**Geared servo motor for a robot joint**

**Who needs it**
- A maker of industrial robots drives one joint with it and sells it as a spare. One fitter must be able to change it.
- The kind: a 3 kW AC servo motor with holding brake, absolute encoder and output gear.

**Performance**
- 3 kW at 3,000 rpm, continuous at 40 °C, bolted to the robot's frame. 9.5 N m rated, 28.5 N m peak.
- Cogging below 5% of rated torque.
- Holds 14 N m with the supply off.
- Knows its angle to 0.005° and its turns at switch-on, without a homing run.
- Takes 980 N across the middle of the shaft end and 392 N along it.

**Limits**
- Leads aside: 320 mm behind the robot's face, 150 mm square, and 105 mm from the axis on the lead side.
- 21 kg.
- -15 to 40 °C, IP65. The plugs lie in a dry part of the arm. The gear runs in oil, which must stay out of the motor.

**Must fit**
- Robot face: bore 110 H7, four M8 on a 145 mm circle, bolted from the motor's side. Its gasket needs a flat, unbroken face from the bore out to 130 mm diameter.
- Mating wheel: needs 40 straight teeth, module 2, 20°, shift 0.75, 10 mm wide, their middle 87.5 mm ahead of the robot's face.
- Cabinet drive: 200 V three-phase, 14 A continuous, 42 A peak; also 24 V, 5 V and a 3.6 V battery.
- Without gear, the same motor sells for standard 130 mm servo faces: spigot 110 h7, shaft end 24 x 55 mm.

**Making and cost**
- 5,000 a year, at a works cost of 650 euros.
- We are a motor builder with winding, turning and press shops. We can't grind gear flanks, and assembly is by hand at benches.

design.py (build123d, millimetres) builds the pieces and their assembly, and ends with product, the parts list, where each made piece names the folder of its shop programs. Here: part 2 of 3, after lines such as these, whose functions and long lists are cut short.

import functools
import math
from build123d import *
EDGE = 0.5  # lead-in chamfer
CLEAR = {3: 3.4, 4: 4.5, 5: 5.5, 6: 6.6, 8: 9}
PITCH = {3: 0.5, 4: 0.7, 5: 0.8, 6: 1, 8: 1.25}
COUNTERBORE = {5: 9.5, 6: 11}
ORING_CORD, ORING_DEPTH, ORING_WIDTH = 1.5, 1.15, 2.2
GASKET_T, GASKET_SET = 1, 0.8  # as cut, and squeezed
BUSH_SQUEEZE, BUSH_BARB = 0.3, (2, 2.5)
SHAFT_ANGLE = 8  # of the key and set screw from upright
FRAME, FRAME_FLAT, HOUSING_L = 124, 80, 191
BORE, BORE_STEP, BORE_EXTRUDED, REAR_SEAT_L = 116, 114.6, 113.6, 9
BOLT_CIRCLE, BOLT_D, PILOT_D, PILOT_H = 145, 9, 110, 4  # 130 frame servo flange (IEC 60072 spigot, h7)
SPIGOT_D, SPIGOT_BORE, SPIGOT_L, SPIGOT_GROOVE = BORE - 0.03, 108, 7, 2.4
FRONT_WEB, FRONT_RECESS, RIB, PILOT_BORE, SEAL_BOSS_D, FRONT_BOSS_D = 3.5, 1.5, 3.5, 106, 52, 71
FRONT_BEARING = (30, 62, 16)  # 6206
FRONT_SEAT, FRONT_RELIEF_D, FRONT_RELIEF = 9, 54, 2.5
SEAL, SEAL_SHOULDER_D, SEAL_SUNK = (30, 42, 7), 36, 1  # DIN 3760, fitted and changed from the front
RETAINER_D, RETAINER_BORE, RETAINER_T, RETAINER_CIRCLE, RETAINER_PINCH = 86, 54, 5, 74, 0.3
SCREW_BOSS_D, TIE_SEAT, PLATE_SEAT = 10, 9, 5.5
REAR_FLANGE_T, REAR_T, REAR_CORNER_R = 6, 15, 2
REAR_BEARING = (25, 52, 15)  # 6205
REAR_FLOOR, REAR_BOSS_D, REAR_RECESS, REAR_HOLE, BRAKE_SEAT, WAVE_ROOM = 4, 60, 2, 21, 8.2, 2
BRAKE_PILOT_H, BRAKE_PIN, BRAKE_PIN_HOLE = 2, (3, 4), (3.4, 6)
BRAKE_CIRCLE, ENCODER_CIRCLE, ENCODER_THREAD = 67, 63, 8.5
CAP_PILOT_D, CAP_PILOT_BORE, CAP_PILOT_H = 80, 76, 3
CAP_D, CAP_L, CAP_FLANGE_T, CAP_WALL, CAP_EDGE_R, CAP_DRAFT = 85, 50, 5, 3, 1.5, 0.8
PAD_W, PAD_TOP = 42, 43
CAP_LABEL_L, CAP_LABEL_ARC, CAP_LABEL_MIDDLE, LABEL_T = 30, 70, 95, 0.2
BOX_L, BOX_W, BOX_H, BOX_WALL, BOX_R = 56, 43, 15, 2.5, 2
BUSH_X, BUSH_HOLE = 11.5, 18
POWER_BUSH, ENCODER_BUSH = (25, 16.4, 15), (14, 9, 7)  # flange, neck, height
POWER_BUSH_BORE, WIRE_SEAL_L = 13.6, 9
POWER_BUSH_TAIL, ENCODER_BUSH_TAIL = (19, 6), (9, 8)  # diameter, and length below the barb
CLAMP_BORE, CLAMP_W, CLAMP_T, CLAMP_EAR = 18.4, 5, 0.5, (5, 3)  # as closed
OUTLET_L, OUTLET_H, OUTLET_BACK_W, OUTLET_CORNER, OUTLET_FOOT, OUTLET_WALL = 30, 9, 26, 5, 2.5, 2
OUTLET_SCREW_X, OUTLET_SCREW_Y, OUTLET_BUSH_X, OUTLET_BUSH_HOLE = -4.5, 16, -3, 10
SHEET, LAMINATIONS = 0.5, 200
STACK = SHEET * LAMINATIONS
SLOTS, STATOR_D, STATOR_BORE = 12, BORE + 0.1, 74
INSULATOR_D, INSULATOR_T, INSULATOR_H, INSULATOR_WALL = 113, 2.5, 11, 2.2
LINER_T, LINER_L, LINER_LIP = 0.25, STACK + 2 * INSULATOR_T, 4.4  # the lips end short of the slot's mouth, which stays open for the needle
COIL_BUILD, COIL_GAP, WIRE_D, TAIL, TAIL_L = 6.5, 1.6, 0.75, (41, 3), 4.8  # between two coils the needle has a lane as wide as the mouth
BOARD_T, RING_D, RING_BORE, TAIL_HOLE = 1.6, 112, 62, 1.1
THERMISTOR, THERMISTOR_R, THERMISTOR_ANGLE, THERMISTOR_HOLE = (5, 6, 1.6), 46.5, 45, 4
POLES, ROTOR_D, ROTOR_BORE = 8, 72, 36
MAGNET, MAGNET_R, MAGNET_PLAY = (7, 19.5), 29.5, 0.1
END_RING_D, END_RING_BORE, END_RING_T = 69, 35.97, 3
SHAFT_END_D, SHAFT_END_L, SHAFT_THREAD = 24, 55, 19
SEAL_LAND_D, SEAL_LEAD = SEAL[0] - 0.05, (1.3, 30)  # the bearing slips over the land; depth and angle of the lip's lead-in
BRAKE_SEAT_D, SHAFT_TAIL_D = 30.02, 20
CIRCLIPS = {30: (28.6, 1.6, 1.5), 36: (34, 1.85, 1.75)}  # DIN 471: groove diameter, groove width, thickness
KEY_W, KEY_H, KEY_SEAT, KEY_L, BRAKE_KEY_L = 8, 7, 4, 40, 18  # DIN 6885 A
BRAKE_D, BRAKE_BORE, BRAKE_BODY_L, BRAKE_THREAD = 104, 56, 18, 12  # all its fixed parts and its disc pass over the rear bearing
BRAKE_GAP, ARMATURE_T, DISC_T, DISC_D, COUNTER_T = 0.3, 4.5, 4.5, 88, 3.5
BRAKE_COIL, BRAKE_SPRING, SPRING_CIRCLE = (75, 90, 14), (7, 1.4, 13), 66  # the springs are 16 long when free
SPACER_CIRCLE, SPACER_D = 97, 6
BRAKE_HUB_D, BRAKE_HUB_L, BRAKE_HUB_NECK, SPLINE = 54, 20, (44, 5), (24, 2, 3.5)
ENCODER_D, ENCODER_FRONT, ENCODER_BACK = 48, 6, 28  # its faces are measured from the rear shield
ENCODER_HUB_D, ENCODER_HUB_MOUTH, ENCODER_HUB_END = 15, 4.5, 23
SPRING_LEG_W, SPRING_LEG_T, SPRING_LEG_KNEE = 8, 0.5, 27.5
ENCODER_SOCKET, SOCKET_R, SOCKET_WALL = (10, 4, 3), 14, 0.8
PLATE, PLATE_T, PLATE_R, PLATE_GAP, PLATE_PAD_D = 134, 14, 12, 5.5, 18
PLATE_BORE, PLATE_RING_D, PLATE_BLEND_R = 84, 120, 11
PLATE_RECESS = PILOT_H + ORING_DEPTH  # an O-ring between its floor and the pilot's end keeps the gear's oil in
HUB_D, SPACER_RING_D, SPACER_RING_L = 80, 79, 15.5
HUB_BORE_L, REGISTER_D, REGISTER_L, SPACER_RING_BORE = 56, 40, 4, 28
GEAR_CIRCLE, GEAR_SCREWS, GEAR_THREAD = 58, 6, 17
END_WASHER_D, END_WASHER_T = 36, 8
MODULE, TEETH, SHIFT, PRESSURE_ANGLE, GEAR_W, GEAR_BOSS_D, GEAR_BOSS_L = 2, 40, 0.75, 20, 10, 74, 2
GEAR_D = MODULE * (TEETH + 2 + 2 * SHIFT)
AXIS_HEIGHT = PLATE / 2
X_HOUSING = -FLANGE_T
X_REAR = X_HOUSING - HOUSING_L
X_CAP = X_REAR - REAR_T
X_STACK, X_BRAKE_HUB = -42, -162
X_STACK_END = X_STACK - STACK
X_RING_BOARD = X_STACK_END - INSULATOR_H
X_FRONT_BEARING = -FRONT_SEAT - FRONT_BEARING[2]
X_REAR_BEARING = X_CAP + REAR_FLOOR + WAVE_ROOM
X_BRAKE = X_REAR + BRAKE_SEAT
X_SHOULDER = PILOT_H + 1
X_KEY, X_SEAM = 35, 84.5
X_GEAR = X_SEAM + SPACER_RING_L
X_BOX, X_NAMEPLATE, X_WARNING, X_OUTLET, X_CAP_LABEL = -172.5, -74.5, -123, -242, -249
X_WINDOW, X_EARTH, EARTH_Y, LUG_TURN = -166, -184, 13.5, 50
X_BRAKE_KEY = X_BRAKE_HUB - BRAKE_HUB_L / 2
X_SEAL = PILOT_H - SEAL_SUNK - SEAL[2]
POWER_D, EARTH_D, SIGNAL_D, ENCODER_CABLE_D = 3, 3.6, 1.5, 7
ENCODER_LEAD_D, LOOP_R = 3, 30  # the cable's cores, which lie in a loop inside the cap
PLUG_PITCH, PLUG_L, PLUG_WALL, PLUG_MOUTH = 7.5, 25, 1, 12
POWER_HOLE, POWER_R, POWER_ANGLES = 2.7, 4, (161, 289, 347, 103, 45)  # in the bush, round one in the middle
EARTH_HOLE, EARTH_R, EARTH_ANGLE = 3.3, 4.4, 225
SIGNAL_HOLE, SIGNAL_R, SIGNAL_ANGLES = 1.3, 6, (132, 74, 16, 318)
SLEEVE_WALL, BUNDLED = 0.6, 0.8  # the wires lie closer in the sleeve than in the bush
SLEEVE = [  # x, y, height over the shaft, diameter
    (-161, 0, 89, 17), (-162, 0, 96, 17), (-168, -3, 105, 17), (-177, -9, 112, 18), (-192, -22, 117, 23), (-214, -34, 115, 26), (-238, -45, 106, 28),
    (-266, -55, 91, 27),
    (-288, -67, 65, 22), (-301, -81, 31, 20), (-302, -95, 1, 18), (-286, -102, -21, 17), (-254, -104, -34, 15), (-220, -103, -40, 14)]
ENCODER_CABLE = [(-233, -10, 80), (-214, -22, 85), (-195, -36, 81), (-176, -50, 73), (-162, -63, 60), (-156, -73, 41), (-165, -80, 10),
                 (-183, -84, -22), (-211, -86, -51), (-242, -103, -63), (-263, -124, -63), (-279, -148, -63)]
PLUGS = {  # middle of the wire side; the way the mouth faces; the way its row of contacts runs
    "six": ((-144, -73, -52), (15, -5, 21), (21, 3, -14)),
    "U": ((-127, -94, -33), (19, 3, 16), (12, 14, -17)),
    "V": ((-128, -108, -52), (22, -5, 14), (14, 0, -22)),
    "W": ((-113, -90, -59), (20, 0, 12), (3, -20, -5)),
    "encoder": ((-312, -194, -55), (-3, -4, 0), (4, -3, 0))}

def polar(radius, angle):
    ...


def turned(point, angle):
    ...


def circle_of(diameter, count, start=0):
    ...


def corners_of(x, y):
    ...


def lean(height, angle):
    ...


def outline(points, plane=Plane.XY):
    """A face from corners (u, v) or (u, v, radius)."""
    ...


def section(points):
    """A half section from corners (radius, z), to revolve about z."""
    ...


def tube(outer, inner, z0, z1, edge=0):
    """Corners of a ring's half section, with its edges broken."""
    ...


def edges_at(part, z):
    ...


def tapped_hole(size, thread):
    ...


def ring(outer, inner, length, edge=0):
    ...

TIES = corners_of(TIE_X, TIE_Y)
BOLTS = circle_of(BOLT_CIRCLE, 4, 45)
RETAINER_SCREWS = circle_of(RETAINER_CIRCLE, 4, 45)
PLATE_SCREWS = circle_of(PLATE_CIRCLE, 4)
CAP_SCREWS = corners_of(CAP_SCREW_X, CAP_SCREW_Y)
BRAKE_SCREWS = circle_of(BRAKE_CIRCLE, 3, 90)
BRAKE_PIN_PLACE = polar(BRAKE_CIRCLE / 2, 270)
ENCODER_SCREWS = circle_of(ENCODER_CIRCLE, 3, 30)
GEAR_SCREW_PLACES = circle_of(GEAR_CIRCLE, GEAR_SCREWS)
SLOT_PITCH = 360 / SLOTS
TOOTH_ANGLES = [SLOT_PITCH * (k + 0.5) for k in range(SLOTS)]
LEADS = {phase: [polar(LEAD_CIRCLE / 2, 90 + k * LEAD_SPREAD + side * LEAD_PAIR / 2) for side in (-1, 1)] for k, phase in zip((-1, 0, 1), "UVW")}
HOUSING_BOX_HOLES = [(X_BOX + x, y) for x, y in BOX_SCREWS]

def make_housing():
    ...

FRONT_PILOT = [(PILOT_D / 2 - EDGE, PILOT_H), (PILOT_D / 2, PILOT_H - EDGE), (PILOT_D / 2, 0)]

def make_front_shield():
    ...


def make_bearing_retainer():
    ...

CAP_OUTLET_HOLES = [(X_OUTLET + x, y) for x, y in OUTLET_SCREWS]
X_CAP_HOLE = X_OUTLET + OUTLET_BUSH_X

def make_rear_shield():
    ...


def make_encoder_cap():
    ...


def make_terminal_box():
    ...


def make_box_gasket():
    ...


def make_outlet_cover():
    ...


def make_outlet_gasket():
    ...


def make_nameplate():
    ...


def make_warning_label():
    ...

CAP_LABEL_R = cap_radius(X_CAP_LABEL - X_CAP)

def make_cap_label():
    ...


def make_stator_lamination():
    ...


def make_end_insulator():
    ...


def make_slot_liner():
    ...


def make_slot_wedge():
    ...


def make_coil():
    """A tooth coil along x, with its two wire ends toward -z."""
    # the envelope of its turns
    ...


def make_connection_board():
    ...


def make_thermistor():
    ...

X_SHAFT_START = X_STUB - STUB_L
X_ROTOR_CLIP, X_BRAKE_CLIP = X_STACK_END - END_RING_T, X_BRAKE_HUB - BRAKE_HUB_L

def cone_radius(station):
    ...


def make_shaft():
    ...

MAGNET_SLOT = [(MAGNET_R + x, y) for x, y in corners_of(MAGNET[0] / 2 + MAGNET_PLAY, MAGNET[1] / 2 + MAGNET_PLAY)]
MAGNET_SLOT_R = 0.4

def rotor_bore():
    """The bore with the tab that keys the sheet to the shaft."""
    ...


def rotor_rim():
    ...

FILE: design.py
def make_rotor_lamination():
    with BuildPart() as part:
        with BuildSketch():
            add(rotor_rim())
            add(rotor_bore(), mode=Mode.SUBTRACT)
            with PolarLocations(0, POLES):
                add(outline([(x, y, MAGNET_SLOT_R) for x, y in MAGNET_SLOT]), mode=Mode.SUBTRACT)
        extrude(amount=SHEET)
    return part.part


def make_magnet():
    with BuildPart() as part:
        with BuildSketch() as sketch:
            Rectangle(*MAGNET)
            chamfer(sketch.vertices(), 0.3)
        extrude(amount=STACK)
    return part.part


def make_end_ring():
    with BuildPart() as part:
        revolve(section(tube(END_RING_D, END_RING_BORE, 0, END_RING_T)), Axis.Z)
    return part.part


# ================================================================ brake: one bought unit; z = 0 is its back
BRAKE_SPRINGS = circle_of(SPRING_CIRCLE, 6)
BRAKE_SPACERS = circle_of(SPACER_CIRCLE, 3, 30)
Z_ARMATURE = BRAKE_BODY_L + BRAKE_GAP
Z_DISC = Z_ARMATURE + ARMATURE_T
Z_COUNTER = Z_DISC + DISC_T
BRAKE_LUG = (8, 4, 8)


def make_brake_magnet():
    with BuildPart() as part:
        revolve(section(tube(BRAKE_D, BRAKE_BORE, 0, BRAKE_BODY_L, EDGE)), Axis.Z)
        with BuildSketch(), Locations(BRAKE_PIN_PLACE):
            Circle(BRAKE_PIN[0] / 2)
        extrude(amount=-BRAKE_PIN[1])
        chamfer(part.edges().group_by(Axis.Z)[0], EDGE)
        revolve(section(tube(BRAKE_COIL[1], BRAKE_COIL[0], BRAKE_BODY_L - BRAKE_COIL[2], BRAKE_BODY_L)), Axis.Z, mode=Mode.SUBTRACT)
        with Locations(*[(x, y, BRAKE_BODY_L) for x, y in BRAKE_SPRINGS]):
            Hole(BRAKE_SPRING[0] / 2 + 0.2, BRAKE_SPRING[2] - BRAKE_GAP)
        with Locations(*BRAKE_SCREWS):
            Hole(5 / 2, BRAKE_THREAD)
        with Locations((0, BRAKE_D / 2 + BRAKE_LUG[1] / 2 - EDGE, BRAKE_BODY_L / 2)):
            Box(*BRAKE_LUG)
    return part.part


def make_brake_armature():
    with BuildPart() as part:
        revolve(section(tube(BRAKE_D - 1, BRAKE_BORE + 4, 0, ARMATURE_T)), Axis.Z)
        with BuildSketch(), PolarLocations(BRAKE_D / 2, 3, 30):
            SlotCenterToCenter(BRAKE_D - SPACER_CIRCLE, SPACER_D + 0.1)
        extrude(amount=ARMATURE_T, mode=Mode.SUBTRACT)
    return part.part


def make_brake_plate():
    with BuildPart() as part:
        revolve(section(tube(BRAKE_D, BRAKE_BORE + 6, 0, COUNTER_T)), Axis.Z)
        with BuildSketch(), Locations(*BRAKE_SPACERS):
            Circle(SPACER_D / 2)
        extrude(amount=BRAKE_BODY_L - Z_COUNTER)
    return part.part


def spline(play):
    with BuildSketch() as sketch:
        Circle(BRAKE_HUB_D / 2 + play)
        with PolarLocations(BRAKE_HUB_D / 2, SPLINE[0]):
            Rectangle(2 * (SPLINE[1] + play), SPLINE[2] + 2 * play)
    return sketch.face()


def keyed_bore(diameter):
    with BuildSketch() as sketch:
        Circle(diameter / 2)
        Rectangle(KEY_W, diameter / 2 + KEY_H - KEY_SEAT + 0.3, align=(Align.CENTER, Align.MIN))
    return sketch.face()


def make_brake_disc():
    with BuildPart() as part:
        Cylinder(DISC_D / 2, DISC_T, align=(Align.CENTER, Align.CENTER, Align.MIN))
        extrude(spline(0.04), DISC_T, mode=Mode.SUBTRACT)
    return part.part


def make_brake_hub():
    with BuildPart() as part:
        extrude(spline(0), BRAKE_HUB_L)
        # the neck clears the magnet, and the teeth have a lead-in for the disc
        (neck, start), root, tip = BRAKE_HUB_NECK, BRAKE_HUB_D / 2 - EDGE, BRAKE_HUB_D / 2 + SPLINE[1] + EDGE
        revolve(section([(neck / 2, 0), (neck / 2, start), (root, start), (tip, start + SPLINE[1]), (tip, 0)]), Axis.Z, mode=Mode.SUBTRACT)
        extrude(keyed_bore(round(BRAKE_SEAT_D)), BRAKE_HUB_L, mode=Mode.SUBTRACT)
    return part.part


# ================================================================ encoder: one bought unit; z points away from the rear shield
def make_encoder():
    """The closed case with its bearings, its socket, and the spring plate that holds it against turning and follows the shaft's end."""
    knee, foot, t = SPRING_LEG_KNEE, ENCODER_CIRCLE / 2 + SPRING_LEG_W / 2, SPRING_LEG_T
    leg = [(ENCODER_D / 3, ENCODER_FRONT), (knee, ENCODER_FRONT, 2 * t), (knee, t, t), (foot, t), (foot, 0), (knee - t, 0, 2 * t),
           (knee - t, ENCODER_FRONT - t, t), (ENCODER_D / 3, ENCODER_FRONT - t)]
    with BuildPart() as part:
        revolve(section(tube(ENCODER_D, ENCODER_HUB_D + 0.1, ENCODER_FRONT, ENCODER_BACK, EDGE)), Axis.Z)
        with PolarLocations(0, 3, 30):
            add(extrude(outline(leg, Plane.XZ), SPRING_LEG_W / 2, both=True, mode=Mode.PRIVATE))
        with Locations(*ENCODER_SCREWS):
            Hole(CLEAR[3] / 2, ENCODER_FRONT / 2)
        with BuildSketch(Plane.XY.offset(ENCODER_BACK)), Locations((0, SOCKET_R)):
            Rectangle(ENCODER_SOCKET[0] + 2 * SOCKET_WALL, ENCODER_SOCKET[1] + 2 * SOCKET_WALL)
            add(plug_section(), mode=Mode.SUBTRACT)
        extrude(amount=ENCODER_SOCKET[2])
    return part.part


def make_encoder_hub():
    mouth, floor = ENCODER_HUB_MOUTH, X_CAP - X_SHAFT_START + 1
    with BuildPart() as part:
        revolve(section([(cone_radius(X_CAP - mouth), mouth), (ENCODER_HUB_D / 2, mouth), (ENCODER_HUB_D / 2, ENCODER_HUB_END),
                         (CLEAR[4] / 2, ENCODER_HUB_END), (CLEAR[4] / 2, floor), (cone_radius(X_CAP - floor), floor)]), Axis.Z)
    return part.part


def plug_section():
    """Two cut corners key the plug in its socket."""
    with BuildSketch() as sketch:
        Rectangle(*ENCODER_SOCKET[:2])
        chamfer(sketch.vertices().group_by(Axis.Y)[0], 1)
    return sketch.face()


def make_encoder_lead_plug():
    with BuildPart() as part:
        extrude(plug_section(), 2 * ENCODER_SOCKET[2])
    return part.part


# ================================================================ plate, hub and gear
PLATE_FRONT = PLATE_GAP + PLATE_T
PLATE_END = PLATE_FRONT + PILOT_H
PLATE_CORNERS = [(x, y, PLATE_R) for x, y in corners_of(PLATE / 2, PLATE / 2)]
PLATE_BORES = [(PILOT_D / 2 + 0.02 + EDGE, 0), (PILOT_D / 2 + 0.02, EDGE), (PILOT_D / 2 + 0.02, PLATE_RECESS), (PLATE_BORE / 2, PLATE_RECESS),
               (PLATE_BORE / 2, PLATE_END - EDGE), (PLATE_BORE / 2 + EDGE, PLATE_END)]
PLATE_PILOT = [(r, PLATE_FRONT + z) for r, z in FRONT_PILOT]  # the flange's IEC 60072 spigot again, which centres the gear in the machine
PLATE_SCREW_SEAT = PLATE_FRONT - PLATE_SEAT


def plate_foot(grown=0):
    """What lies on the flange: a ring, blended into a pad under each of the machine's bolts. Arcs (end, radius), hollow ones negative."""
    ring_r, pad_r, blend_r, bolt_r = PLATE_RING_D / 2 + grown, PLATE_PAD_D / 2 + grown, PLATE_BLEND_R - grown, BOLT_CIRCLE / 2
    to_axis, to_pad = ring_r + blend_r, pad_r + blend_r  # from a blend's centre
    x = (to_axis**2 - to_pad**2 + bolt_r**2) / (2 * bolt_r)
    y = math.sqrt(to_axis**2 - x**2)
    on_ring, on_pad = (x * ring_r / to_axis, y * ring_r / to_axis), (bolt_r + (x - bolt_r) * pad_r / to_pad, y * pad_r / to_pad)
    lobe = [((on_ring[0], -on_ring[1]), ring_r), ((on_pad[0], -on_pad[1]), -blend_r), ((bolt_r + pad_r, 0), pad_r), (on_pad, pad_r), (on_ring, -blend_r)]
    return [(turned(end, angle), radius) for angle in range(45, 360, 90) for end, radius in lobe]


def make_adapter_plate():
    with BuildPart() as part:
        extrude(outline(PLATE_CORNERS, Plane.XY.offset(PLATE_GAP)), PLATE_T)
        chamfer(edges_at(part, PLATE_GAP) + edges_at(part, PLATE_FRONT), EDGE)
        with BuildSketch():
            with BuildLine():
                arcs = plate_foot()
                for (start, _), (end, radius) in zip(arcs[-1:] + arcs, arcs):
                    RadiusArc(start, end, -radius)
            make_face()
        extrude(amount=PLATE_GAP)
        revolve(section([(0, PLATE_END), *PLATE_PILOT, (0, PLATE_FRONT)]), Axis.Z)
        revolve(section([(0, 0), *PLATE_BORES, (0, PLATE_END)]), Axis.Z, mode=Mode.SUBTRACT)
        with Locations(*BOLTS):
            Hole(BOLT_D / 2)
        with Locations(*[(x, y, PLATE_END) for x, y in PLATE_SCREWS]):
            CounterBoreHole(CLEAR[5] / 2, COUNTERBORE[5] / 2, PLATE_END - PLATE_SCREW_SEAT)
    return part.part


HUB_L = X_SEAM - X_SHOULDER
HUB_BORE = SHAFT_END_D + 0.02
HUB_OUTSIDE = [(HUB_D / 2 - EDGE, 0), (HUB_D / 2, EDGE), (HUB_D / 2, HUB_L - EDGE), (HUB_D / 2 - EDGE, HUB_L)]
HUB_BORES = [(REGISTER_D / 2 + EDGE, HUB_L), (REGISTER_D / 2, HUB_L - EDGE), (REGISTER_D / 2, HUB_BORE_L), (HUB_BORE / 2, HUB_BORE_L),
             (HUB_BORE / 2, EDGE), (HUB_BORE / 2 + EDGE, 0)]
SET_SCREW_Z, SET_SCREW_L = X_KEY - X_SHOULDER, 25  # it fills its hole, for the hub's balance
KEY_TOP = SHAFT_END_D / 2 + KEY_H - KEY_SEAT
HUB_KEYWAY = (KEY_W + 0.04, KEY_TOP + 0.3)  # DIN 6885, along x


def make_output_hub():
    with BuildPart() as part:
        revolve(section(HUB_OUTSIDE + HUB_BORES), Axis.Z)
        with BuildSketch():
            Rectangle(HUB_KEYWAY[1], HUB_KEYWAY[0], align=(Align.MIN, Align.CENTER))
        extrude(amount=HUB_BORE_L, mode=Mode.SUBTRACT)
        with BuildSketch(Plane.YZ), Locations((0, SET_SCREW_Z)):
            Circle(8 / 2)
        extrude(amount=HUB_D, mode=Mode.SUBTRACT)
        with Locations(*[(x, y, HUB_L) for x, y in GEAR_SCREW_PLACES]):
            add(tapped_hole(6, GEAR_THREAD), mode=Mode.SUBTRACT)
    return part.part


def make_end_washer():
    with BuildPart() as part:
        revolve(section(tube(END_WASHER_D, CLEAR[8], 0, END_WASHER_T)), Axis.Z)
    return part.part


PILOT_R = REGISTER_D / 2 - 0.015
SPACER_HALF = [(PILOT_R - EDGE, -REGISTER_L), (PILOT_R, EDGE - REGISTER_L), (PILOT_R, 0), (SPACER_RING_D / 2 - EDGE, 0), (SPACER_RING_D / 2, EDGE)]
SPACER_OUTSIDE = SPACER_HALF + [(r, SPACER_RING_L - z) for r, z in reversed(SPACER_HALF)]


def make_gear_spacer():
    with BuildPart() as part:
        revolve(section([(SPACER_RING_BORE / 2, -REGISTER_L), *SPACER_OUTSIDE, (SPACER_RING_BORE / 2, SPACER_RING_L + REGISTER_L)]), Axis.Z)
        with Locations(*GEAR_SCREW_PLACES):
            Hole(CLEAR[6] / 2)
    return part.part


GEAR_L, GEAR_BOSS_R, GEAR_SCREW_SEAT, BACKLASH = GEAR_BOSS_L + GEAR_W, 0.8, 5.5, 0.16
GEAR_OUTSIDE = [(GEAR_BOSS_D / 2, 0), (GEAR_BOSS_D / 2, GEAR_BOSS_L, GEAR_BOSS_R), (GEAR_D / 2 - 0.3, GEAR_BOSS_L), (GEAR_D / 2, GEAR_BOSS_L + 0.3),
                (GEAR_D / 2, GEAR_L - 0.3), (GEAR_D / 2 - 0.3, GEAR_L)]


def tooth_gap():
    """The gap between two involute teeth, on the x axis."""
    pitch, pressure = MODULE * TEETH / 2, math.radians(PRESSURE_ANGLE)
    base, root, tip = pitch * math.cos(pressure), GEAR_D / 2 - 2.25 * MODULE, GEAR_D / 2 + 0.2
    gap = MODULE * (math.pi / 2 - 2 * SHIFT * math.tan(pressure)) + BACKLASH
    flank = []
    for k in range(7):
        radius = root + (tip - root) * k / 6
        roll = math.acos(base / radius)
        flank.append(polar(radius, math.degrees(gap / 2 / pitch + math.tan(roll) - roll - math.tan(pressure) + pressure)))
    with BuildSketch() as sketch:
        with BuildLine():
            one, other = Spline(*flank), Spline(*[(x, -y) for x, y in flank])
            Line(one @ 0, other @ 0)
            Polyline(one @ 1, (tip + 1, 0), other @ 1)
        make_face()
        fillet(sketch.vertices().group_by(Axis.X)[0], 0.3 * MODULE)
    return sketch.face()


def make_output_gear():
    with BuildPart() as part:
        revolve(section(GEAR_OUTSIDE + tube(GEAR_D, REGISTER_D, 0, GEAR_L, EDGE)[5:] + [(REGISTER_D / 2 + EDGE, 0)]), Axis.Z)
        with BuildSketch(), PolarLocations(0, TEETH, 180 / TEETH):
            add(tooth_gap())
        extrude(amount=GEAR_L, mode=Mode.SUBTRACT)
        with Locations(*[(x, y, GEAR_L) for x, y in GEAR_SCREW_PLACES]):
            CounterBoreHole(CLEAR[6] / 2, COUNTERBORE[6] / 2, GEAR_L - GEAR_SCREW_SEAT)
    return part.part


# ================================================================ standard parts
CAP_HEADS = {4: (7, 3), 5: (8.5, 4), 6: (10, 5), 8: (13, 6)}  # ISO 4762: head, key
PAN_HEADS = {3: (5.6, 2.4)}  # ISO 7045: head, height
WASHER, LOCK_WASHER = (10, 5.3, 1), (8, 4.3, 0.9)  # ISO 7089 M5; DIN 6798 A M4, as tightened
SEAL_WASHERS = {3: (6.35, 3.05, 1.2), 4: (9, 4.6, 1)}  # bonded: steel ring and rubber lip as one ring
LUG_T, LUG_NECK, LUG_BARREL, LUG_BEND = 0.8, 6.5, (5.2, 6), 30


def shank(size, length):
    tip = min(0.12 * size, 0.6)
    return [(0, -length), (size / 2 - tip, -length), (size / 2, tip - length), (size / 2, 0)]


def make_cap_screw(size, length):
    head, key = CAP_HEADS[size]
    with BuildPart() as part:
        revolve(section([*shank(size, length), (head / 2, 0), (head / 2, 0.9 * size), (0.45 * head, size), (0, size)]), Axis.Z)
        with BuildSketch(Plane.XY.offset(size)):
            RegularPolygon(key / 2, 6, major_radius=False)
        extrude(amount=-0.55 * size, mode=Mode.SUBTRACT)
    return part.part


def make_pan_screw(size, length):
    head, height = PAN_HEADS[size]
    with BuildPart() as part:
        revolve(section([*shank(size, length), (head / 2, 0), (head / 2, height, height / 2), (0, height)]), Axis.Z)
        with BuildSketch(Plane.XY.offset(height)):
            Rectangle(size, size / 4)
            Rectangle(size / 4, size)
        extrude(amount=-0.6 * height, mode=Mode.SUBTRACT)
    return part.part


def make_set_screw(size, length):
    with BuildPart() as part:
        revolve(section([*shank(size, length), (0, 0)]), Axis.Z)
        with BuildSketch():
            RegularPolygon(size / 4, 6, major_radius=False)
        extrude(amount=-size, mode=Mode.SUBTRACT)
    return part.part


def make_key(length):
    with BuildPart() as part:
        with BuildSketch():
            SlotOverall(length, KEY_W)
        extrude(amount=KEY_H)
    return part.part


def bearing_rings(bore, outside, width):
    # balls, cage and seals are drawn as part of the outer ring
    split = bore + 0.32 * (outside - bore)
    return ring(split, bore, width), ring(outside, split + 0.1, width)


def make_o_ring(bore):
    with BuildPart() as part:
        Torus((bore + ORING_CORD) / 2, ORING_CORD / 2)
    return part.part


def make_shaft_seal():
    """Its open side and sprung lip are toward +z, the gear's oil; its back, with the dust lip, lies on z = 0."""
    lip, rim, width = SEAL_LAND_D / 2, SEAL[1] / 2, SEAL[2]
    with BuildPart() as part:
        revolve(section([(rim + 0.1, width), (rim + 0.1, EDGE), (rim - EDGE, 0), (lip, 0), (lip, 0.3), (lip + 1, 1.2), (lip + 1, width / 2),
                         (lip - 0.1, width - 1.5), (lip + 1, width - 0.5), (lip + 2.5, width - 0.5), (lip + 2.5, 1.5), (rim - 1.5, 1.5),
                         (rim - 1.5, width)]), Axis.Z)
    return part.part


def make_circlip(size):
    groove, _, thickness = CIRCLIPS[size]
    with BuildPart() as part:
        with BuildSketch():
            with Locations((0, -0.7)):
                Circle(groove / 2 + 2.8)
            with Locations((0, groove / 2 + 2)):
                RectangleRounded(12, 6, 2)
                with GridLocations(7, 0, 2, 1):
                    Circle(1, mode=Mode.SUBTRACT)
                Rectangle(2, 10, mode=Mode.SUBTRACT)
            Circle(groove / 2, mode=Mode.SUBTRACT)
        extrude(amount=thickness)
    return part.part


def make_wave_washer():
    # 3.5 high when free; drawn 0.3 higher than its room
    outer, inner, strip, high = REAR_BEARING[1] - 0.6, REAR_BEARING[1] - 8, 0.5, WAVE_ROOM + 0.3
    crest = (outer + inner) / 4
    wave = [(crest * k / 8, (high - strip) * (1 + math.cos(math.pi * k / 4)) / 2) for k in range(-10, 11)]
    with BuildPart() as part:
        with BuildSketch(Plane.XZ):
            with BuildLine():
                under, over = Spline(*wave), Spline(*[(x, z + strip) for x, z in wave])
                Line(under @ 0, over @ 0)
                Line(under @ 1, over @ 1)
            make_face()
        extrude(amount=outer, both=True)
        revolve(section(tube(outer, inner, -1, high + 1)), Axis.Z, mode=Mode.INTERSECT)
    return part.part


def bush_outside(hole, wall, tail, flange, neck, height):
    """Corners of a rubber cable bush as moulded, from the end of its tail up; z = 0 is the underside of its flange."""
    rim, grip, under, (barb, lead) = height / 5, hole / 2 + BUSH_SQUEEZE, BUSH_SQUEEZE - wall, BUSH_BARB
    return [(tail[0] / 2, under - lead - tail[1]), (tail[0] / 2, under - lead), (hole / 2 + barb, under - EDGE), (hole / 2 + barb, under),
            (grip, under), (grip, 0), (flange / 2, 0), (flange / 2, rim, rim / 2), (neck / 2 + 1.6, rim), (neck / 2 + 1.2, 1.6 * rim),
            (neck / 2 + 0.5, 1.7 * rim), (neck / 2, height, EDGE)]


ENCODER_BUSH_OUTSIDE = bush_outside(OUTLET_BUSH_HOLE, OUTLET_WALL, ENCODER_BUSH_TAIL, *ENCODER_BUSH)
POWER_BUSH_OUTSIDE = bush_outside(BUSH_HOLE, BOX_WALL, POWER_BUSH_TAIL, *POWER_BUSH)
POWER_BUSH_FOOT = POWER_BUSH_OUTSIDE[0][1]
POWER_PLACES = [(0, 0), *(polar(POWER_R, angle) for angle in POWER_ANGLES)]
EARTH_PLACE = polar(EARTH_R, EARTH_ANGLE)
SIGNAL_PLACES = [polar(SIGNAL_R, angle) for angle in SIGNAL_ANGLES]


def make_encoder_cable_bush():
    r = (ENCODER_CABLE_D - BUSH_SQUEEZE) / 2
    with BuildPart() as part:
        revolve(section([(r, ENCODER_BUSH_OUTSIDE[0][1]), *ENCODER_BUSH_OUTSIDE, (r, ENCODER_BUSH[2])]), Axis.Z)
    return part.part


def make_power_cable_bush():
    """Its neck is hollow; tail and barb are solid, with a tight hole for each wire, and the clamp round the tail grips them all."""
    r, height, web = POWER_BUSH_BORE / 2, POWER_BUSH[2], POWER_BUSH_FOOT + WIRE_SEAL_L
    with BuildPart() as part:
        revolve(section([(0, POWER_BUSH_FOOT), *POWER_BUSH_OUTSIDE, (r + lean(height - web, 1), height), (r, web), (0, web)]), Axis.Z)
        for places, diameter in ((POWER_PLACES, POWER_HOLE), ([EARTH_PLACE], EARTH_HOLE), (SIGNAL_PLACES, SIGNAL_HOLE)):
            with Locations(*places):
                Hole(diameter / 2)
    return part.part


def make_ear_clamp():
    with BuildPart() as part:
        with BuildSketch():
            Circle(CLAMP_BORE / 2 + CLAMP_T)
            with Locations((-(CLAMP_BORE + CLAMP_EAR[1]) / 2, 0)):
                RectangleRounded(CLAMP_EAR[1], CLAMP_EAR[0], 2 * CLAMP_T)
                RectangleRounded(CLAMP_EAR[1] - 2 * CLAMP_T, CLAMP_EAR[0] - 2 * CLAMP_T, CLAMP_T, mode=Mode.SUBTRACT)
            Circle(CLAMP_BORE / 2, mode=Mode.SUBTRACT)
        extrude(amount=CLAMP_W)
    return part.part


LUG_MOUTH = Plane(Pos(0, -LUG_NECK) * Rot(90 + LUG_BEND, 0, 0) * Pos(0, LUG_BARREL[0] / 2, LUG_BARREL[1] - EDGE))


def make_earth_lug():
    """Its barrel is bent down into the lead window."""
    with BuildPart() as part:
        with BuildSketch():
            Circle(LOCK_WASHER[0] / 2)
            Rectangle(LUG_BARREL[0], LUG_NECK, align=(Align.CENTER, Align.MAX))
            Circle(LOCK_WASHER[1] / 2, mode=Mode.SUBTRACT)
        extrude(amount=LUG_T)
        with BuildSketch(LUG_MOUTH):
            Circle(LUG_BARREL[0] / 2)
            Circle(EARTH_D / 2, mode=Mode.SUBTRACT)
        extrude(amount=-LUG_BARREL[1])
    return part.part


def contacts(columns, rows, pitch=PLUG_PITCH):
    return [((i - (columns - 1) / 2) * pitch, (k - (rows - 1) / 2) * pitch) for k in range(rows) for i in range(columns)]


def make_plug(columns, rows, pitch=PLUG_PITCH):
    """A crimp housing with its contacts and latch; the wires enter at z = 0."""
    wide, high = columns * pitch + PLUG_WALL, rows * pitch + PLUG_WALL
    with BuildPart() as part:
        with BuildSketch():
            RectangleRounded(wide - PLUG_WALL, high - PLUG_WALL, 0.5)
        extrude(amount=PLUG_L - PLUG_MOUTH - 2)
        with BuildSketch(Plane.XY.offset(PLUG_L)):
            RectangleRounded(wide, high, 0.5)
        extrude(amount=-PLUG_MOUTH - 2)
        latch = [(0, 8), (high / 2 + 3, 8), (high / 2 + 3, PLUG_L - 5), (high / 2 + 1, PLUG_L - 2), (high / 2 + 1, PLUG_L - 6),
                 (high / 2 + 1.8, PLUG_L - 6), (high / 2 + 1.8, 11), (0, 11)]
        extrude(outline(latch, Plane.YZ), pitch / 3, both=True)
        with BuildSketch(Plane.XY.offset(PLUG_L)), Locations(*contacts(columns, rows, pitch)):
            Rectangle(pitch - PLUG_WALL, pitch - PLUG_WALL)
            Circle(pitch / 7, mode=Mode.SUBTRACT)
        extrude(amount=-PLUG_MOUTH, mode=Mode.SUBTRACT)
        with BuildSketch(Plane.XY.offset(PLUG_L)), Locations(*contacts(columns, rows, pitch)):
            Circle(pitch / 7)
        extrude(amount=-PLUG_MOUTH / 3, mode=Mode.SUBTRACT)
        with BuildSketch(), Locations(*contacts(columns, rows, pitch)):
            Circle(pitch / 4)
        extrude(amount=4, mode=Mode.SUBTRACT)
    return part.part


# ================================================================ harness
def place(x, y=0, z=0):
    """A point at station x, y across, z over the shaft."""
    return Vector(x, y, AXIS_HEIGHT + z)


def headings(points, first=None, last=None):
    ways = [((points[k] - points[k - 1]).normalized() + (points[k + 1] - points[k]).normalized()).normalized() for k in range(1, len(points) - 1)]
    return [Vector(first or points[1] - points[0]).normalized(), *ways, Vector(last or points[-1] - points[-2]).normalized()]


@functools.cache
def sleeve_planes():
    """A plane across the sleeve at each of its points, none twisted against the one before."""
    points, planes, across = [place(*row[:3]) for row in SLEEVE], [], Vector(1, 0, 0)
    for point, way in zip(points, headings(points, (0, 0, 1), (1, 0.08, -0.08))):
        across = (across - way * across.dot(way)).normalized()
        planes.append(Plane(point, across, way))
    return planes


def make_sleeve():
    with BuildPart() as part:
        for wall, mode in ((0, Mode.ADD), (SLEEVE_WALL, Mode.SUBTRACT)):
            for plane, row in zip(sleeve_planes(), SLEEVE):
                with BuildSketch(Plane(plane.origin - sleeve_planes()[0].origin, plane.x_dir, plane.z_dir)):
                    Circle(row[3] / 2 - wall)
            loft(mode=mode)
    return part.part


def make_cable_tie(diameter):
    with BuildPart() as part:
        revolve(section(tube(diameter + 2, diameter, 0, 2.5)), Axis.Z)
        with Locations((0, diameter / 2 + 2, 1.25)):
            Box(4, 3.5, 3.5)
    return part.part


def plug_plane(name):
    origin, mouth, row = PLUGS[name]
    mouth = Vector(mouth).normalized()
    return Plane(place(*origin), Vector(row) - mouth * mouth.dot(Vector(row)), mouth)


def station(x, turn=0):
    """On the shaft at x, with z toward the gear."""
    return Plane.YZ.location * Location((0, AXIS_HEIGHT, x), turn)


def reverse(x, turn=0):
    """On the shaft at x, with z toward the encoder."""
    return station(x, turn) * Rot(0, 180, 0)


def rotor(x):
    return station(x, SHAFT_ANGLE)


def top(x, y, z):
    return Pos(place(x, y, z))


UPWARD = Plane(origin=(0, 0, 0), x_dir=(0, 0, 1), z_dir=(0, 1, 0)).location
Z_BOX, Z_OUTLET = FRAME / 2 + GASKET_SET, PAD_TOP + GASKET_SET
Z_POWER_BUSH, Z_ENCODER_BUSH = Z_BOX + BOX_H - BUSH_SQUEEZE / 2, Z_OUTLET + OUTLET_H - BUSH_SQUEEZE / 2
GASKET_SINK = (GASKET_T - GASKET_SET) / 2
EARTH_LUG = top(X_EARTH, EARTH_Y, FRAME / 2) * Rot(0, 0, LUG_TURN)
BACK, UP, AHEAD = Vector(-1, 0, 0), Vector(0, 0, 1), Vector(1, 0, 0)


def behind(x, point):
    """A point of a piece that faces the encoder end, at station x."""
    return place(x, -point[0], point[1])


def cable(diameter, finish, run):
    """run: (point, heading) along the cable; a heading left out follows the points."""
    through = []
    for step, way in zip(run, headings([step[0] for step in run])):
        heading = step[1].normalized() if len(step) > 1 else way
        through.append(["frame", [round(v, 2) for v in step[0]], [round(v, 3) for v in heading]])
    return {"d": diameter, "finish": finish, "through": through}


def harness_wire(diameter, colour, inside, hole, outside, plug, contact):
    """From its terminal in the motor, up its hole in the bush, along the sleeve at its place in the bundle, to its contact."""
    (u, v), end = hole, plug_plane(plug)
    bush = [(place(X_BOX + BUSH_X + u, v, Z_POWER_BUSH + z), UP) for z in (POWER_BUSH_FOOT + 1, POWER_BUSH[2] - 2)]
    sleeve = [(plane.from_local_coords((BUNDLED * u, BUNDLED * v)), plane.z_dir) for plane in sleeve_planes()[2:]]
    run = [*inside, *bush, *sleeve, (place(*outside),), (end.from_local_coords((*contact, 3)), end.z_dir)]
    return cable(diameter, colour + " plastic", run)

def cables():
    x_pad, six, found = X_RING_BOARD - BOARD_T, contacts(3, 2), []
    for phase, colour, holes, middles in (
            ("U", "red", (2, 3), ((-175, -92, -37), (-175, -95, -38))),
            ("V", "white", (0, 1), ((-175, -99, -45), (-175, -103, -47))),
            ("W", "black", (4, 5), ((-180, -100, -55), (-180, -96, -56)))):
        for pad, hole, middle, contact in zip(LEADS[phase], holes, middles, contacts(2, 1)):
            inside = [(behind(x_pad, pad), BACK), (behind(x_pad - 8, (0.8 * pad[0], pad[1] + 5)),)]
            found.append(harness_wire(POWER_D, colour, inside, POWER_PLACES[hole], middle, phase, contact))
    barrel = Plane(EARTH_LUG * LUG_MOUTH.location)
    inside = [(barrel.from_local_coords((0, 0, -2)), barrel.z_dir), (barrel.from_local_coords((0, 1.7, 5.5)), Vector(*polar(1, LUG_TURN - 90)))]
    found.append(harness_wire(EARTH_D, "green", inside, EARTH_PLACE, (-185, -84, -50), "six", six[0]))
    lug = BRAKE_D / 2 + BRAKE_LUG[1] / 2
    for side, hole, contact in zip((1, -1), SIGNAL_PLACES[:2], (six[1], six[4])):
        inside = [(place(X_BRAKE + (BRAKE_BODY_L + BRAKE_LUG[2]) / 2, 2 * side, lug), AHEAD), (place(-178, 2 * side, lug), AHEAD),
                  (place(-167 - 2 * side, 5 + side, lug + 3),)]
        found.append(harness_wire(SIGNAL_D, "yellow", inside, hole, (-175, -80 + side, -56), "six", contact))
    for side, hole, contact in zip((1, -1), SIGNAL_PLACES[2:], (six[3], six[5])):
        start = polar(THERMISTOR_R + 0.8 * side, THERMISTOR_ANGLE)
        inside = [(behind(X_RING_BOARD + 0.5, start), BACK), (behind(x_pad, start), BACK),
                  (behind(x_pad - 4.5, polar(THERMISTOR_R + 1 + side, THERMISTOR_ANGLE + 6)),),
                  (place(-157.5 + side, -9 + 2 * side, 54),)]
        found.append(harness_wire(SIGNAL_D, "#3a6ea8", inside, hole, (-175, -76 + side, -53), "six", contact))
    # the cores leave their plug, and go once round the encoder: slack enough to plug in with the cap held beside it
    x_plug, tail = X_CAP - ENCODER_BACK - 2 * ENCODER_SOCKET[2], place(X_CAP_HOLE, 0, Z_ENCODER_BUSH + ENCODER_BUSH_OUTSIDE[0][1])
    bend, across = 3 * ENCODER_LEAD_D, Vector(0, 1, 0)
    run = [(behind(x_plug, (0, SOCKET_R)), BACK), (behind(x_plug - bend, (-bend, SOCKET_R)), across)]
    run += [(behind(x_plug - bend + (X_CAP_HOLE - x_plug + bend) * min(k / 4, 1), polar(LOOP_R, 180 + 45 * k)),) for k in range(6)]
    run += [(place(X_CAP_HOLE, -bend - 1, LOOP_R), across + UP / 4), (tail, UP)]
    found.append(cable(ENCODER_LEAD_D, "grey plastic", run))
    end = plug_plane("encoder")
    run = [(tail, UP), (place(X_CAP_HOLE, 0, Z_ENCODER_BUSH + ENCODER_BUSH[2]), UP), *[(place(*p),) for p in ENCODER_CABLE], (end.origin, end.z_dir)]
    found.append(cable(ENCODER_CABLE_D, "black rubber", run))
    return found


if __name__ == "__main__":
    stator_lamination, rotor_lamination, wedge = make_stator_lamination(), make_rotor_lamination(), make_slot_wedge()
    insulator, liner, coil, magnet, end_ring = make_end_insulator(), make_slot_liner(), make_coil(), make_magnet(), make_end_ring()
    front_inner, front_outer = bearing_rings(*FRONT_BEARING)
    rear_inner, rear_outer = bearing_rings(*REAR_BEARING)
    shield_o_ring, spring = make_o_ring(BORE - 2 * ORING_DEPTH - 0.3), ring(BRAKE_SPRING[0], BRAKE_SPRING[0] - 2 * BRAKE_SPRING[1], BRAKE_SPRING[2])
    m5x20, m5x16, m5x30 = make_cap_screw(5, 20), make_cap_screw(5, 16), make_cap_screw(5, 30)
    m4x30, m4x12, m6x35 = make_cap_screw(4, 30), make_cap_screw(4, 12), make_cap_screw(6, 35)
    m3x25, m3x12, m3x8, circlip = make_pan_screw(3, 25), make_pan_screw(3, 12), make_pan_screw(3, 8), make_circlip(30)
    washer3, washer4, washer5 = ring(*SEAL_WASHERS[3]), ring(*SEAL_WASHERS[4]), ring(*WASHER)
    phase_plug, groove = make_plug(2, 1), SPIGOT_GROOVE + ORING_WIDTH / 2
    on_cone = Pos(CAP_LABEL_R, 0) * Rot(0, CAP_DRAFT, 0) * Pos(-CAP_LABEL_R, 0)
    assembly = Compound(children=[
        station(X_HOUSING) * make_housing(),  # Housing-1
        station(0) * make_front_shield(),  # Front shield-1
        station(X_REAR) * make_rear_shield(),  # Rear shield-1
        station(X_CAP) * make_encoder_cap(),  # Encoder cap-1
        station(X_HOUSING - groove) * shield_o_ring,  # Shield O-ring-1
        station(X_REAR + groove) * shield_o_ring,  # Shield O-ring-2
        station(X_CAP - ORING_DEPTH / 2) * make_o_ring(CAP_PILOT_D),  # Cap O-ring-1
        *[station(-TIE_SEAT) * Pos(p) * m5x16 for p in TIES],  # Front shield screw, thread lock
        *[reverse(X_REAR - REAR_FLANGE_T) * Pos(p) * washer5 for p in TIES],  # Rear shield washer
        *[reverse(X_REAR - REAR_FLANGE_T - WASHER[2]) * Pos(p) * m5x16 for p in TIES],  # Rear shield screw, thread lock
        *[reverse(X_CAP - CAP_FLANGE_T) * Pos(p) * m4x12 for p in CAP_SCREWS],  # Cap screw, thread lock
        *[station(X_STACK_END + k * SHEET) * stator_lamination for k in range(LAMINATIONS)],  # Stator lamination
        station(X_STACK) * insulator,  # End insulator-1
        reverse(X_STACK_END) * insulator,  # End insulator-2
        *[station(X_STACK - (STACK + LINER_L) / 2, k * SLOT_PITCH) * liner for k in range(SLOTS)],  # Slot liner
        *[station(X_STACK - STACK / 2, angle) * coil for angle in TOOTH_ANGLES],  # Coil
        *[station(X_STACK - (STACK + LINER_L) / 2, k * SLOT_PITCH) * wedge for k in range(SLOTS)],  # Slot wedge
        reverse(X_STACK_END - INSULATOR_T - COIL_BUILD) * Rot(0, 0, THERMISTOR_ANGLE) * Pos(THERMISTOR_R, 0) * make_thermistor(),  # Winding thermistor-1
        reverse(X_RING_BOARD) * make_connection_board(),  # Connection board-1
        rotor(0) * make_shaft(),  # Shaft-1
        *[rotor(X_STACK_END + k * SHEET) * rotor_lamination for k in range(LAMINATIONS)],  # Rotor lamination
        *[rotor(X_STACK_END) * p * magnet for p in PolarLocations(MAGNET_R, POLES)],  # Rotor magnet
        rotor(X_STACK) * end_ring,  # Rotor end ring-1
        rotor(X_ROTOR_CLIP) * end_ring,  # Rotor end ring-2
        rotor(X_ROTOR_CLIP - CIRCLIPS[36][2]) * make_circlip(36),  # Rotor circlip-1
        rotor(X_FRONT_BEARING) * front_inner,  # Front bearing inner ring-1
        station(X_FRONT_BEARING) * front_outer,  # Front bearing outer ring-1
        rotor(-FRONT_SEAT) * circlip,  # Circlip-1
        station(X_FRONT_BEARING - RETAINER_T) * make_bearing_retainer(),  # Bearing retainer-1
        *[station(-FRONT_RECESS) * Pos(p) * washer4 for p in RETAINER_SCREWS],  # Retainer sealing washer
        *[station(SEAL_WASHERS[4][2] - FRONT_RECESS) * Pos(p) * m4x30 for p in RETAINER_SCREWS],  # Retainer screw, thread lock
        station(X_SEAL) * make_shaft_seal(),  # Shaft seal-1
        rotor(X_REAR_BEARING) * rear_inner,  # Rear bearing inner ring-1
        station(X_REAR_BEARING) * rear_outer,  # Rear bearing outer ring-1
        station(X_REAR_BEARING - WAVE_ROOM - 0.15) * make_wave_washer(),  # Wave washer-1
        station(X_BRAKE) * make_brake_magnet(),  # Brake magnet-1
        station(X_BRAKE + BRAKE_BODY_L - BRAKE_COIL[2]) * ring(BRAKE_COIL[1], BRAKE_COIL[0], BRAKE_COIL[2] - EDGE),  # Brake coil-1
        *[station(X_BRAKE + Z_ARMATURE - BRAKE_SPRING[2]) * Pos(p) * spring for p in BRAKE_SPRINGS],  # Brake spring
        station(X_BRAKE + Z_ARMATURE) * make_brake_armature(),  # Brake armature-1
        rotor(X_BRAKE + Z_DISC) * make_brake_disc(),  # Brake disc-1
        station(X_BRAKE + Z_COUNTER) * make_brake_plate(),  # Brake plate-1
        rotor(X_BRAKE_CLIP) * make_brake_hub(),  # Brake hub-1
        rotor(X_BRAKE_CLIP - CIRCLIPS[30][2]) * circlip,  # Circlip-2
        rotor(X_BRAKE_KEY) * Pos(0, BRAKE_SEAT_D / 2 - KEY_SEAT) * UPWARD * make_key(BRAKE_KEY_L),  # Brake key-1
        *[reverse(X_CAP) * Pos(p) * m5x30 for p in BRAKE_SCREWS],  # Brake screw, thread lock
        reverse(X_CAP) * make_encoder(),  # Encoder-1
        reverse(X_CAP) * make_encoder_hub(),  # Encoder hub-1
        reverse(X_CAP - ENCODER_HUB_END) * make_cap_screw(4, 16),  # Encoder hub screw, thread lock-1
        *[reverse(X_CAP - SPRING_LEG_T) * Pos(p) * m3x8 for p in ENCODER_SCREWS],  # Encoder screw, thread lock
        reverse(X_CAP - ENCODER_BACK) * Pos(0, SOCKET_R) * make_encoder_lead_plug(),  # Encoder lead plug-1
        top(X_OUTLET, 0, PAD_TOP - GASKET_SINK) * make_outlet_gasket(),  # Outlet gasket-1
        top(X_OUTLET, 0, Z_OUTLET) * make_outlet_cover(),  # Outlet cover-1
        top(X_CAP_HOLE, 0, Z_ENCODER_BUSH) * make_encoder_cable_bush(),  # Encoder cable bush-1
        top(X_CAP_HOLE, 0, Z_OUTLET + 2) * make_cable_tie(ENCODER_BUSH_TAIL[0] - BUSH_SQUEEZE),  # Encoder cable tie-1
        *[top(x, y, Z_OUTLET + OUTLET_FOOT) * washer3 for x, y in CAP_OUTLET_HOLES],  # Cover sealing washer
        *[top(x, y, Z_OUTLET + OUTLET_FOOT + SEAL_WASHERS[3][2]) * m3x12 for x, y in CAP_OUTLET_HOLES],  # Outlet screw, thread lock
        EARTH_LUG * make_earth_lug(),  # Earth lug-1
        top(X_EARTH, EARTH_Y, FRAME / 2 + LUG_T) * ring(*LOCK_WASHER),  # Earth lock washer-1
        top(X_EARTH, EARTH_Y, FRAME / 2 + LUG_T + LOCK_WASHER[2]) * make_cap_screw(4, 8),  # Earth screw-1
        top(X_BOX, 0, FRAME / 2 - GASKET_SINK) * make_box_gasket(),  # Box gasket-1
        top(X_BOX, 0, Z_BOX) * make_terminal_box(),  # Terminal box-1
        top(X_BOX + BUSH_X, 0, Z_POWER_BUSH) * make_power_cable_bush(),  # Power cable bush-1
        top(X_BOX + BUSH_X, 0, Z_POWER_BUSH + POWER_BUSH_FOOT + EDGE) * make_ear_clamp(),  # Cord clamp-1
        *[top(x, y, Z_BOX + BOX_H) * washer3 for x, y in HOUSING_BOX_HOLES],  # Cover sealing washer
        *[top(x, y, Z_BOX + BOX_H + SEAL_WASHERS[3][2]) * m3x25 for x, y in HOUSING_BOX_HOLES],  # Box screw, thread lock
        top(*SLEEVE[0][:3]) * make_sleeve(),  # Harness sleeve-1
        top(*SLEEVE[0][:3]) * Pos(0, 0, 0.5) * make_cable_tie(SLEEVE[0][3] - BUSH_SQUEEZE),  # Cable tie-1
        sleeve_planes()[-2].location * make_cable_tie(SLEEVE[-2][3] - BUSH_SQUEEZE),  # Sleeve end tie-1
        *[plug_plane(phase).location * phase_plug for phase in "UVW"],  # Phase plug
        plug_plane("six").location * make_plug(3, 2),  # Brake and earth plug-1
        plug_plane("encoder").location * make_plug(3, 3),  # Encoder plug-1
        top(X_NAMEPLATE, 0, FRAME / 2) * make_nameplate(),  # Nameplate-1
        top(X_WARNING, 0, FRAME / 2) * make_warning_label(),  # Warning label-1
        station(X_CAP_LABEL, 90 + CAP_LABEL_MIDDLE) * on_cone * Rot(0, 0, -CAP_LABEL_ARC / 2) * make_cap_label(),  # Cap label-1
        station(0) * make_adapter_plate(),  # Adapter plate-1
        station(PILOT_H + ORING_DEPTH / 2) * make_o_ring(PILOT_D - 2 * ORING_CORD),  # Plate O-ring-1
        *[station(PLATE_SCREW_SEAT) * Pos(p) * m5x20 for p in PLATE_SCREWS],  # Plate screw, thread lock
        rotor(X_KEY) * Pos(0, SHAFT_END_D / 2 - KEY_SEAT) * UPWARD * make_key(KEY_L),  # Output key-1
        rotor(X_SHOULDER) * Rot(0, 0, 90) * make_output_hub(),  # Output hub-1
        rotor(X_KEY) * Pos(0, KEY_TOP + SET_SCREW_L) * UPWARD * make_set_screw(8, SET_SCREW_L),  # Hub set screw, thread lock-1
        rotor(X_SHOULDER + HUB_BORE_L) * make_end_washer(),  # End washer-1
        rotor(X_SHOULDER + HUB_BORE_L + END_WASHER_T) * make_cap_screw(8, 25),  # End screw, thread lock-1
        rotor(X_SEAM) * Rot(0, 0, 90) * make_gear_spacer(),  # Gear spacer-1
        rotor(X_GEAR) * Rot(0, 0, 90) * make_output_gear(),  # Output gear-1
        *[rotor(X_GEAR + GEAR_SCREW_SEAT) * Rot(0, 0, 90) * Pos(p) * m6x35 for p in GEAR_SCREW_PLACES],  # Gear screw, thread lock
    ])

    def copies(name, count):
        return [f"{name}-{k + 1}" for k in range(count)]

    def made(name, material, finish, **more):
        return {name: {"folder": name.lower().replace(" ", "_"), "material": material, "finish": finish, **more}}

    def bought(name, what, material, finish, grams, **more):
        return {name: {"bought": what, "material": material, "finish": finish, "grams": grams, **more}}

    def put(names, way, travel):
        return {"put": [names] if isinstance(names, str) else names, "from": way, "travel": travel}

    def fits(face, *rounds, faces=()):
        """Datum A is the face, datum B the first of the rounds (diameter, z, band); all run true to it. faces: (x, y, z, plus or minus)."""
        features = [{"at": [diameter / 2, 0, z], "size": band, "position": 0.03} for diameter, z, band in rounds]
        features += [{"at": at, "place": band} for *at, band in faces]
        return {"general": "ISO 2768-mK", "datums": [face, features[0]["at"]], "features": features}

    def sheet_fit(diameter, band):
        """A lamination's one fit, as its die cuts it."""
        return {"features": [{"at": [diameter / 2, 0, SHEET / 2], "size": band}]}

    FRONT, REAR, ABOVE, BELOW = [1, 0, 0], [-1, 0, 0], [0, 0, 1], [0, 0, -1]
    KEY_WAY = [0, *polar(1, 90 + SHAFT_ANGLE)]
    BLACK = "#17171b paint"
    BEARING_6206 = "ball bearing 6206-2RZ C3 30 x 62 x 16, sealed by non-contact ACM seals, polyurea grease, to 150 C"
    BEARING_6205 = "ball bearing 6205-2RZ C3 25 x 52 x 15, sealed by non-contact ACM seals, polyurea grease, to 150 C"
    BRAKE = "spring-applied holding brake 16 N m, 24 V 1.2 A, with varistor"
    ENCODER = "multi-turn absolute encoder 48 mm, 17 bit, closed, own bearings, 1:10 hollow cone, spring plate, RS-485, 5 V 0.2 A, to 115 C"
    stator, core = copies("Stator lamination", LAMINATIONS), copies("Rotor lamination", LAMINATIONS)
    coils, liners, wedges, magnets = copies("Coil", SLOTS), copies("Slot liner", SLOTS), copies("Slot wedge", SLOTS), copies("Rotor magnet", POLES)
    brake = ["Brake magnet-1", "Brake coil-1", *copies("Brake spring", 6), "Brake armature-1", "Brake plate-1", "Brake disc-1"]
    plugs = [*copies("Phase plug", 3), "Brake and earth plug-1", "Encoder plug-1"]

    product = {
        "name": "Industrial robot AC servo motor, 3 kW, with brake, absolute encoder and output gear",
        "yearly": 5000,
        "pieces": {
            **made("Housing", "aluminium 6063-T6", BLACK),
            **made("Front shield", "aluminium A380", BLACK),
            **made("Rear shield", "aluminium A380", BLACK),
            **made("Encoder cap", "aluminium A380", BLACK),
            **made("Terminal box", "aluminium A380", BLACK),
            **made("Outlet cover", "aluminium A380", BLACK),
            **made("Box gasket", "rubber NBR", "black rubber"),
            **made("Outlet gasket", "rubber NBR", "black rubber"),
            **made("Power cable bush", "rubber NBR", "#3c3e44 rubber"),
            **made("Nameplate", "PET", "white plastic"),
            **made("Warning label", "PET", "yellow plastic"),
            **made("Cap label", "PET", "white plastic"),
            **made("Stator lamination", "electrical steel M400-50A", "steel"),
            **made("End insulator", "PPS-GF40", "#d8cfa8 plastic"),
            **made("Slot liner", "aramid paper", "#ece8dc plastic"),  # class H
            **made("Connection board", "FR4", "green plastic"),
            **made("Shaft", "steel C45", "steel"),
            **made("Rotor lamination", "electrical steel M400-50A", "steel"),
            **made("Rotor end ring", "stainless steel 304", "stainless steel"),
            **made("Bearing retainer", "structural steel S355", "zinc steel"),
            **made("Adapter plate", "mild steel S235", "#6f6a64 steel"),
            **made("Output hub", "steel C45", "blackened steel"),
            **made("End washer", "steel C45", "blackened steel"),
            **made("Gear spacer", "steel C45", "blackened steel"),
            **made("Output gear", "case-hardening steel 16MnCr5", "steel"),
            **bought("Coil", "enamelled copper winding wire 0.75 mm, class F, 84 turns", "copper", "copper", 84),
            **bought("Slot wedge", "formed aramid slot wedge 9 x 0.5 x 105, class H", "aramid paper", "#ece8dc plastic", 0.5),
            **bought("Winding thermistor", "PTC winding thermistor 145 C", "plastic", "#3a6ea8 plastic", 0.1),
            **bought("Rotor magnet", "NdFeB block magnet N42SH 100 x 19.5 x 7", "steel", "nickel", 102),
            **bought("Front bearing inner ring", BEARING_6206, "steel", "steel", 70),
            **bought("Front bearing outer ring", BEARING_6206, "steel", "steel", 130),
            **bought("Rear bearing inner ring", BEARING_6205, "steel", "steel", 45),
            **bought("Rear bearing outer ring", BEARING_6205, "steel", "steel", 83),
            **bought("Wave washer", "wave spring washer for a 52 mm bearing bore, 150 N", "spring steel", "blackened steel", 2, flexible=True),
            **bought("Circlip", "circlip DIN 471 30 x 1.5", "spring steel", "blackened steel", 3, flexible=True),
            **bought("Rotor circlip", "circlip DIN 471 36 x 1.75", "spring steel", "blackened steel", 5, flexible=True),
            **bought("Shaft seal", "radial shaft seal DIN 3760 AS 30 x 42 x 7 FKM", "rubber FKM", "black rubber", 10),
            "Shield O-ring": {"bought": "ORING 113x1.5", "material": "rubber NBR"},  # drawn as stretched on its groove
            "Cap O-ring": {"bought": "ORING 80x1.5", "material": "rubber NBR"},
            "Plate O-ring": {"bought": "ORING 107x1.5", "material": "rubber NBR"},  # laid in the plate's register with grease
            **bought("Brake magnet", BRAKE, "steel", "zinc steel", 608,
                     threads=[{"male": False, "d": 5, "pitch": PITCH[5], "from": [x, y, 0], "to": [x, y, BRAKE_THREAD]} for x, y in BRAKE_SCREWS]),
            **bought("Brake coil", BRAKE, "copper", "copper", 150),
            **bought("Brake spring", BRAKE, "spring steel", "steel", 2),
            **bought("Brake armature", BRAKE, "steel", "steel", 190),
            **bought("Brake plate", BRAKE, "steel", "zinc steel", 157),
            **bought("Brake disc", BRAKE, "bakelite", "#4a4036 plastic", 35),
            **bought("Brake hub", "toothed hub for the 16 N m brake, bore 30 H7 with keyway", "steel", "blackened steel", 225),
            **bought("Brake key", "parallel key DIN 6885 A 8 x 7 x 18", "steel", "steel", 7),
            **bought("Output key", "parallel key DIN 6885 A 8 x 7 x 40", "steel", "steel", 17),
            **bought("Encoder", ENCODER, "aluminium", "aluminium", 75),
            **bought("Encoder hub", ENCODER, "stainless steel 304", "stainless steel", 18),
            **bought("Encoder lead plug", "7-way crimp plug 1.25 mm, keyed, with friction lock", "PA6", "#efeadb plastic", 0.3),
            **bought("Encoder cable bush", "rubber cable bush, hole 10, cable 7", "rubber NBR", "black rubber", 1),
            **bought("Harness sleeve", "soft PVC harness sleeving, black, 105 C", "soft PVC", "#2a2a2c rubber", 20, flexible=True),
            **bought("Cable tie", "cable tie 2.5 x 100", "PA6", "#8a7448 plastic", 0.3, flexible=True),
            **bought("Encoder cable tie", "cable tie 2.5 x 100", "PA6", "#8a7448 plastic", 0.3, flexible=True),
            **bought("Sleeve end tie", "cable tie 2.5 x 100, black", "PA6", "black plastic", 0.3, flexible=True),
            **bought("Cord clamp", "stepless ear clamp 5 x 0.5, for 17.3 to 19.8", "stainless steel 304", "stainless steel", 1.4, flexible=True),
            **bought("Earth lock washer", "serrated lock washer DIN 6798 A 4.3", "spring steel", "zinc steel", 0.2),
            **bought("Retainer sealing washer", "bonded sealing washer 4.6 x 9 x 1", "steel", "zinc steel", 0.3),
            **bought("Cover sealing washer", "bonded sealing washer 3.05 x 6.35 x 1.2", "steel", "zinc steel", 0.2),
            **bought("Earth lug", "crimp ring terminal M4, 4 mm2, angled, earth", "copper", "tin", 1),
            **bought("Phase plug", "2-way crimp plug with latch, 300 V 20 A a contact", "PA6", "#efeadb plastic", 5),
            **bought("Brake and earth plug", "6-way crimp plug with latch, 300 V 30 A a contact, wires to 4 mm2", "PA6", "#efeadb plastic", 12),
            **bought("Encoder plug", "9-way crimp plug with latch, gold contacts", "PA6", "#efeadb plastic", 15),
            "Front shield screw, thread lock": {"bought": "ISO4762 M5x16"},
            "Plate screw, thread lock": {"bought": "ISO4762 M5x20"},
            "Rear shield screw, thread lock": {"bought": "ISO4762 M5x16", "finish": "#6b4a40 steel"},
            "Rear shield washer": {"bought": "ISO7089 M5"},
            "Brake screw, thread lock": {"bought": "ISO4762 M5x30"},
            "Retainer screw, thread lock": {"bought": "ISO4762 M4x30"},
            "Cap screw, thread lock": {"bought": "ISO4762 M4x12"},
            "Earth screw": {"bought": "ISO4762 M4x8"},
            "Encoder hub screw, thread lock": {"bought": "ISO4762 M4x16"},
            "Encoder screw, thread lock": {"bought": "ISO7045 M3x8"},
            "Box screw, thread lock": {"bought": "ISO7045 M3x25", "finish": "blackened steel"},
            "Outlet screw, thread lock": {"bought": "ISO7045 M3x12", "finish": "blackened steel"},
            "Hub set screw, thread lock": {"bought": f"ISO4026 M8x{SET_SCREW_L}"},
            "End screw, thread lock": {"bought": "ISO4762 M8x25"},
            "Gear screw, thread lock": {"bought": "ISO4762 M6x35"},
        },
        "bodies": {
            "frame": ["Housing-1"],
            "rotor": ["Shaft-1", *core, *magnets, *copies("Rotor end ring", 2), "Front bearing inner ring-1", "Rear bearing inner ring-1",
                      *copies("Circlip", 2), "Rotor circlip-1", "Brake disc-1", "Brake hub-1", "Brake key-1",
                      "Encoder hub-1", "Encoder hub screw, thread lock-1", "Output key-1",
                      "Output hub-1", "Hub set screw, thread lock-1", "End washer-1", "End screw, thread lock-1",
                      "Gear spacer-1", "Output gear-1", *copies("Gear screw, thread lock", GEAR_SCREWS)],
        },
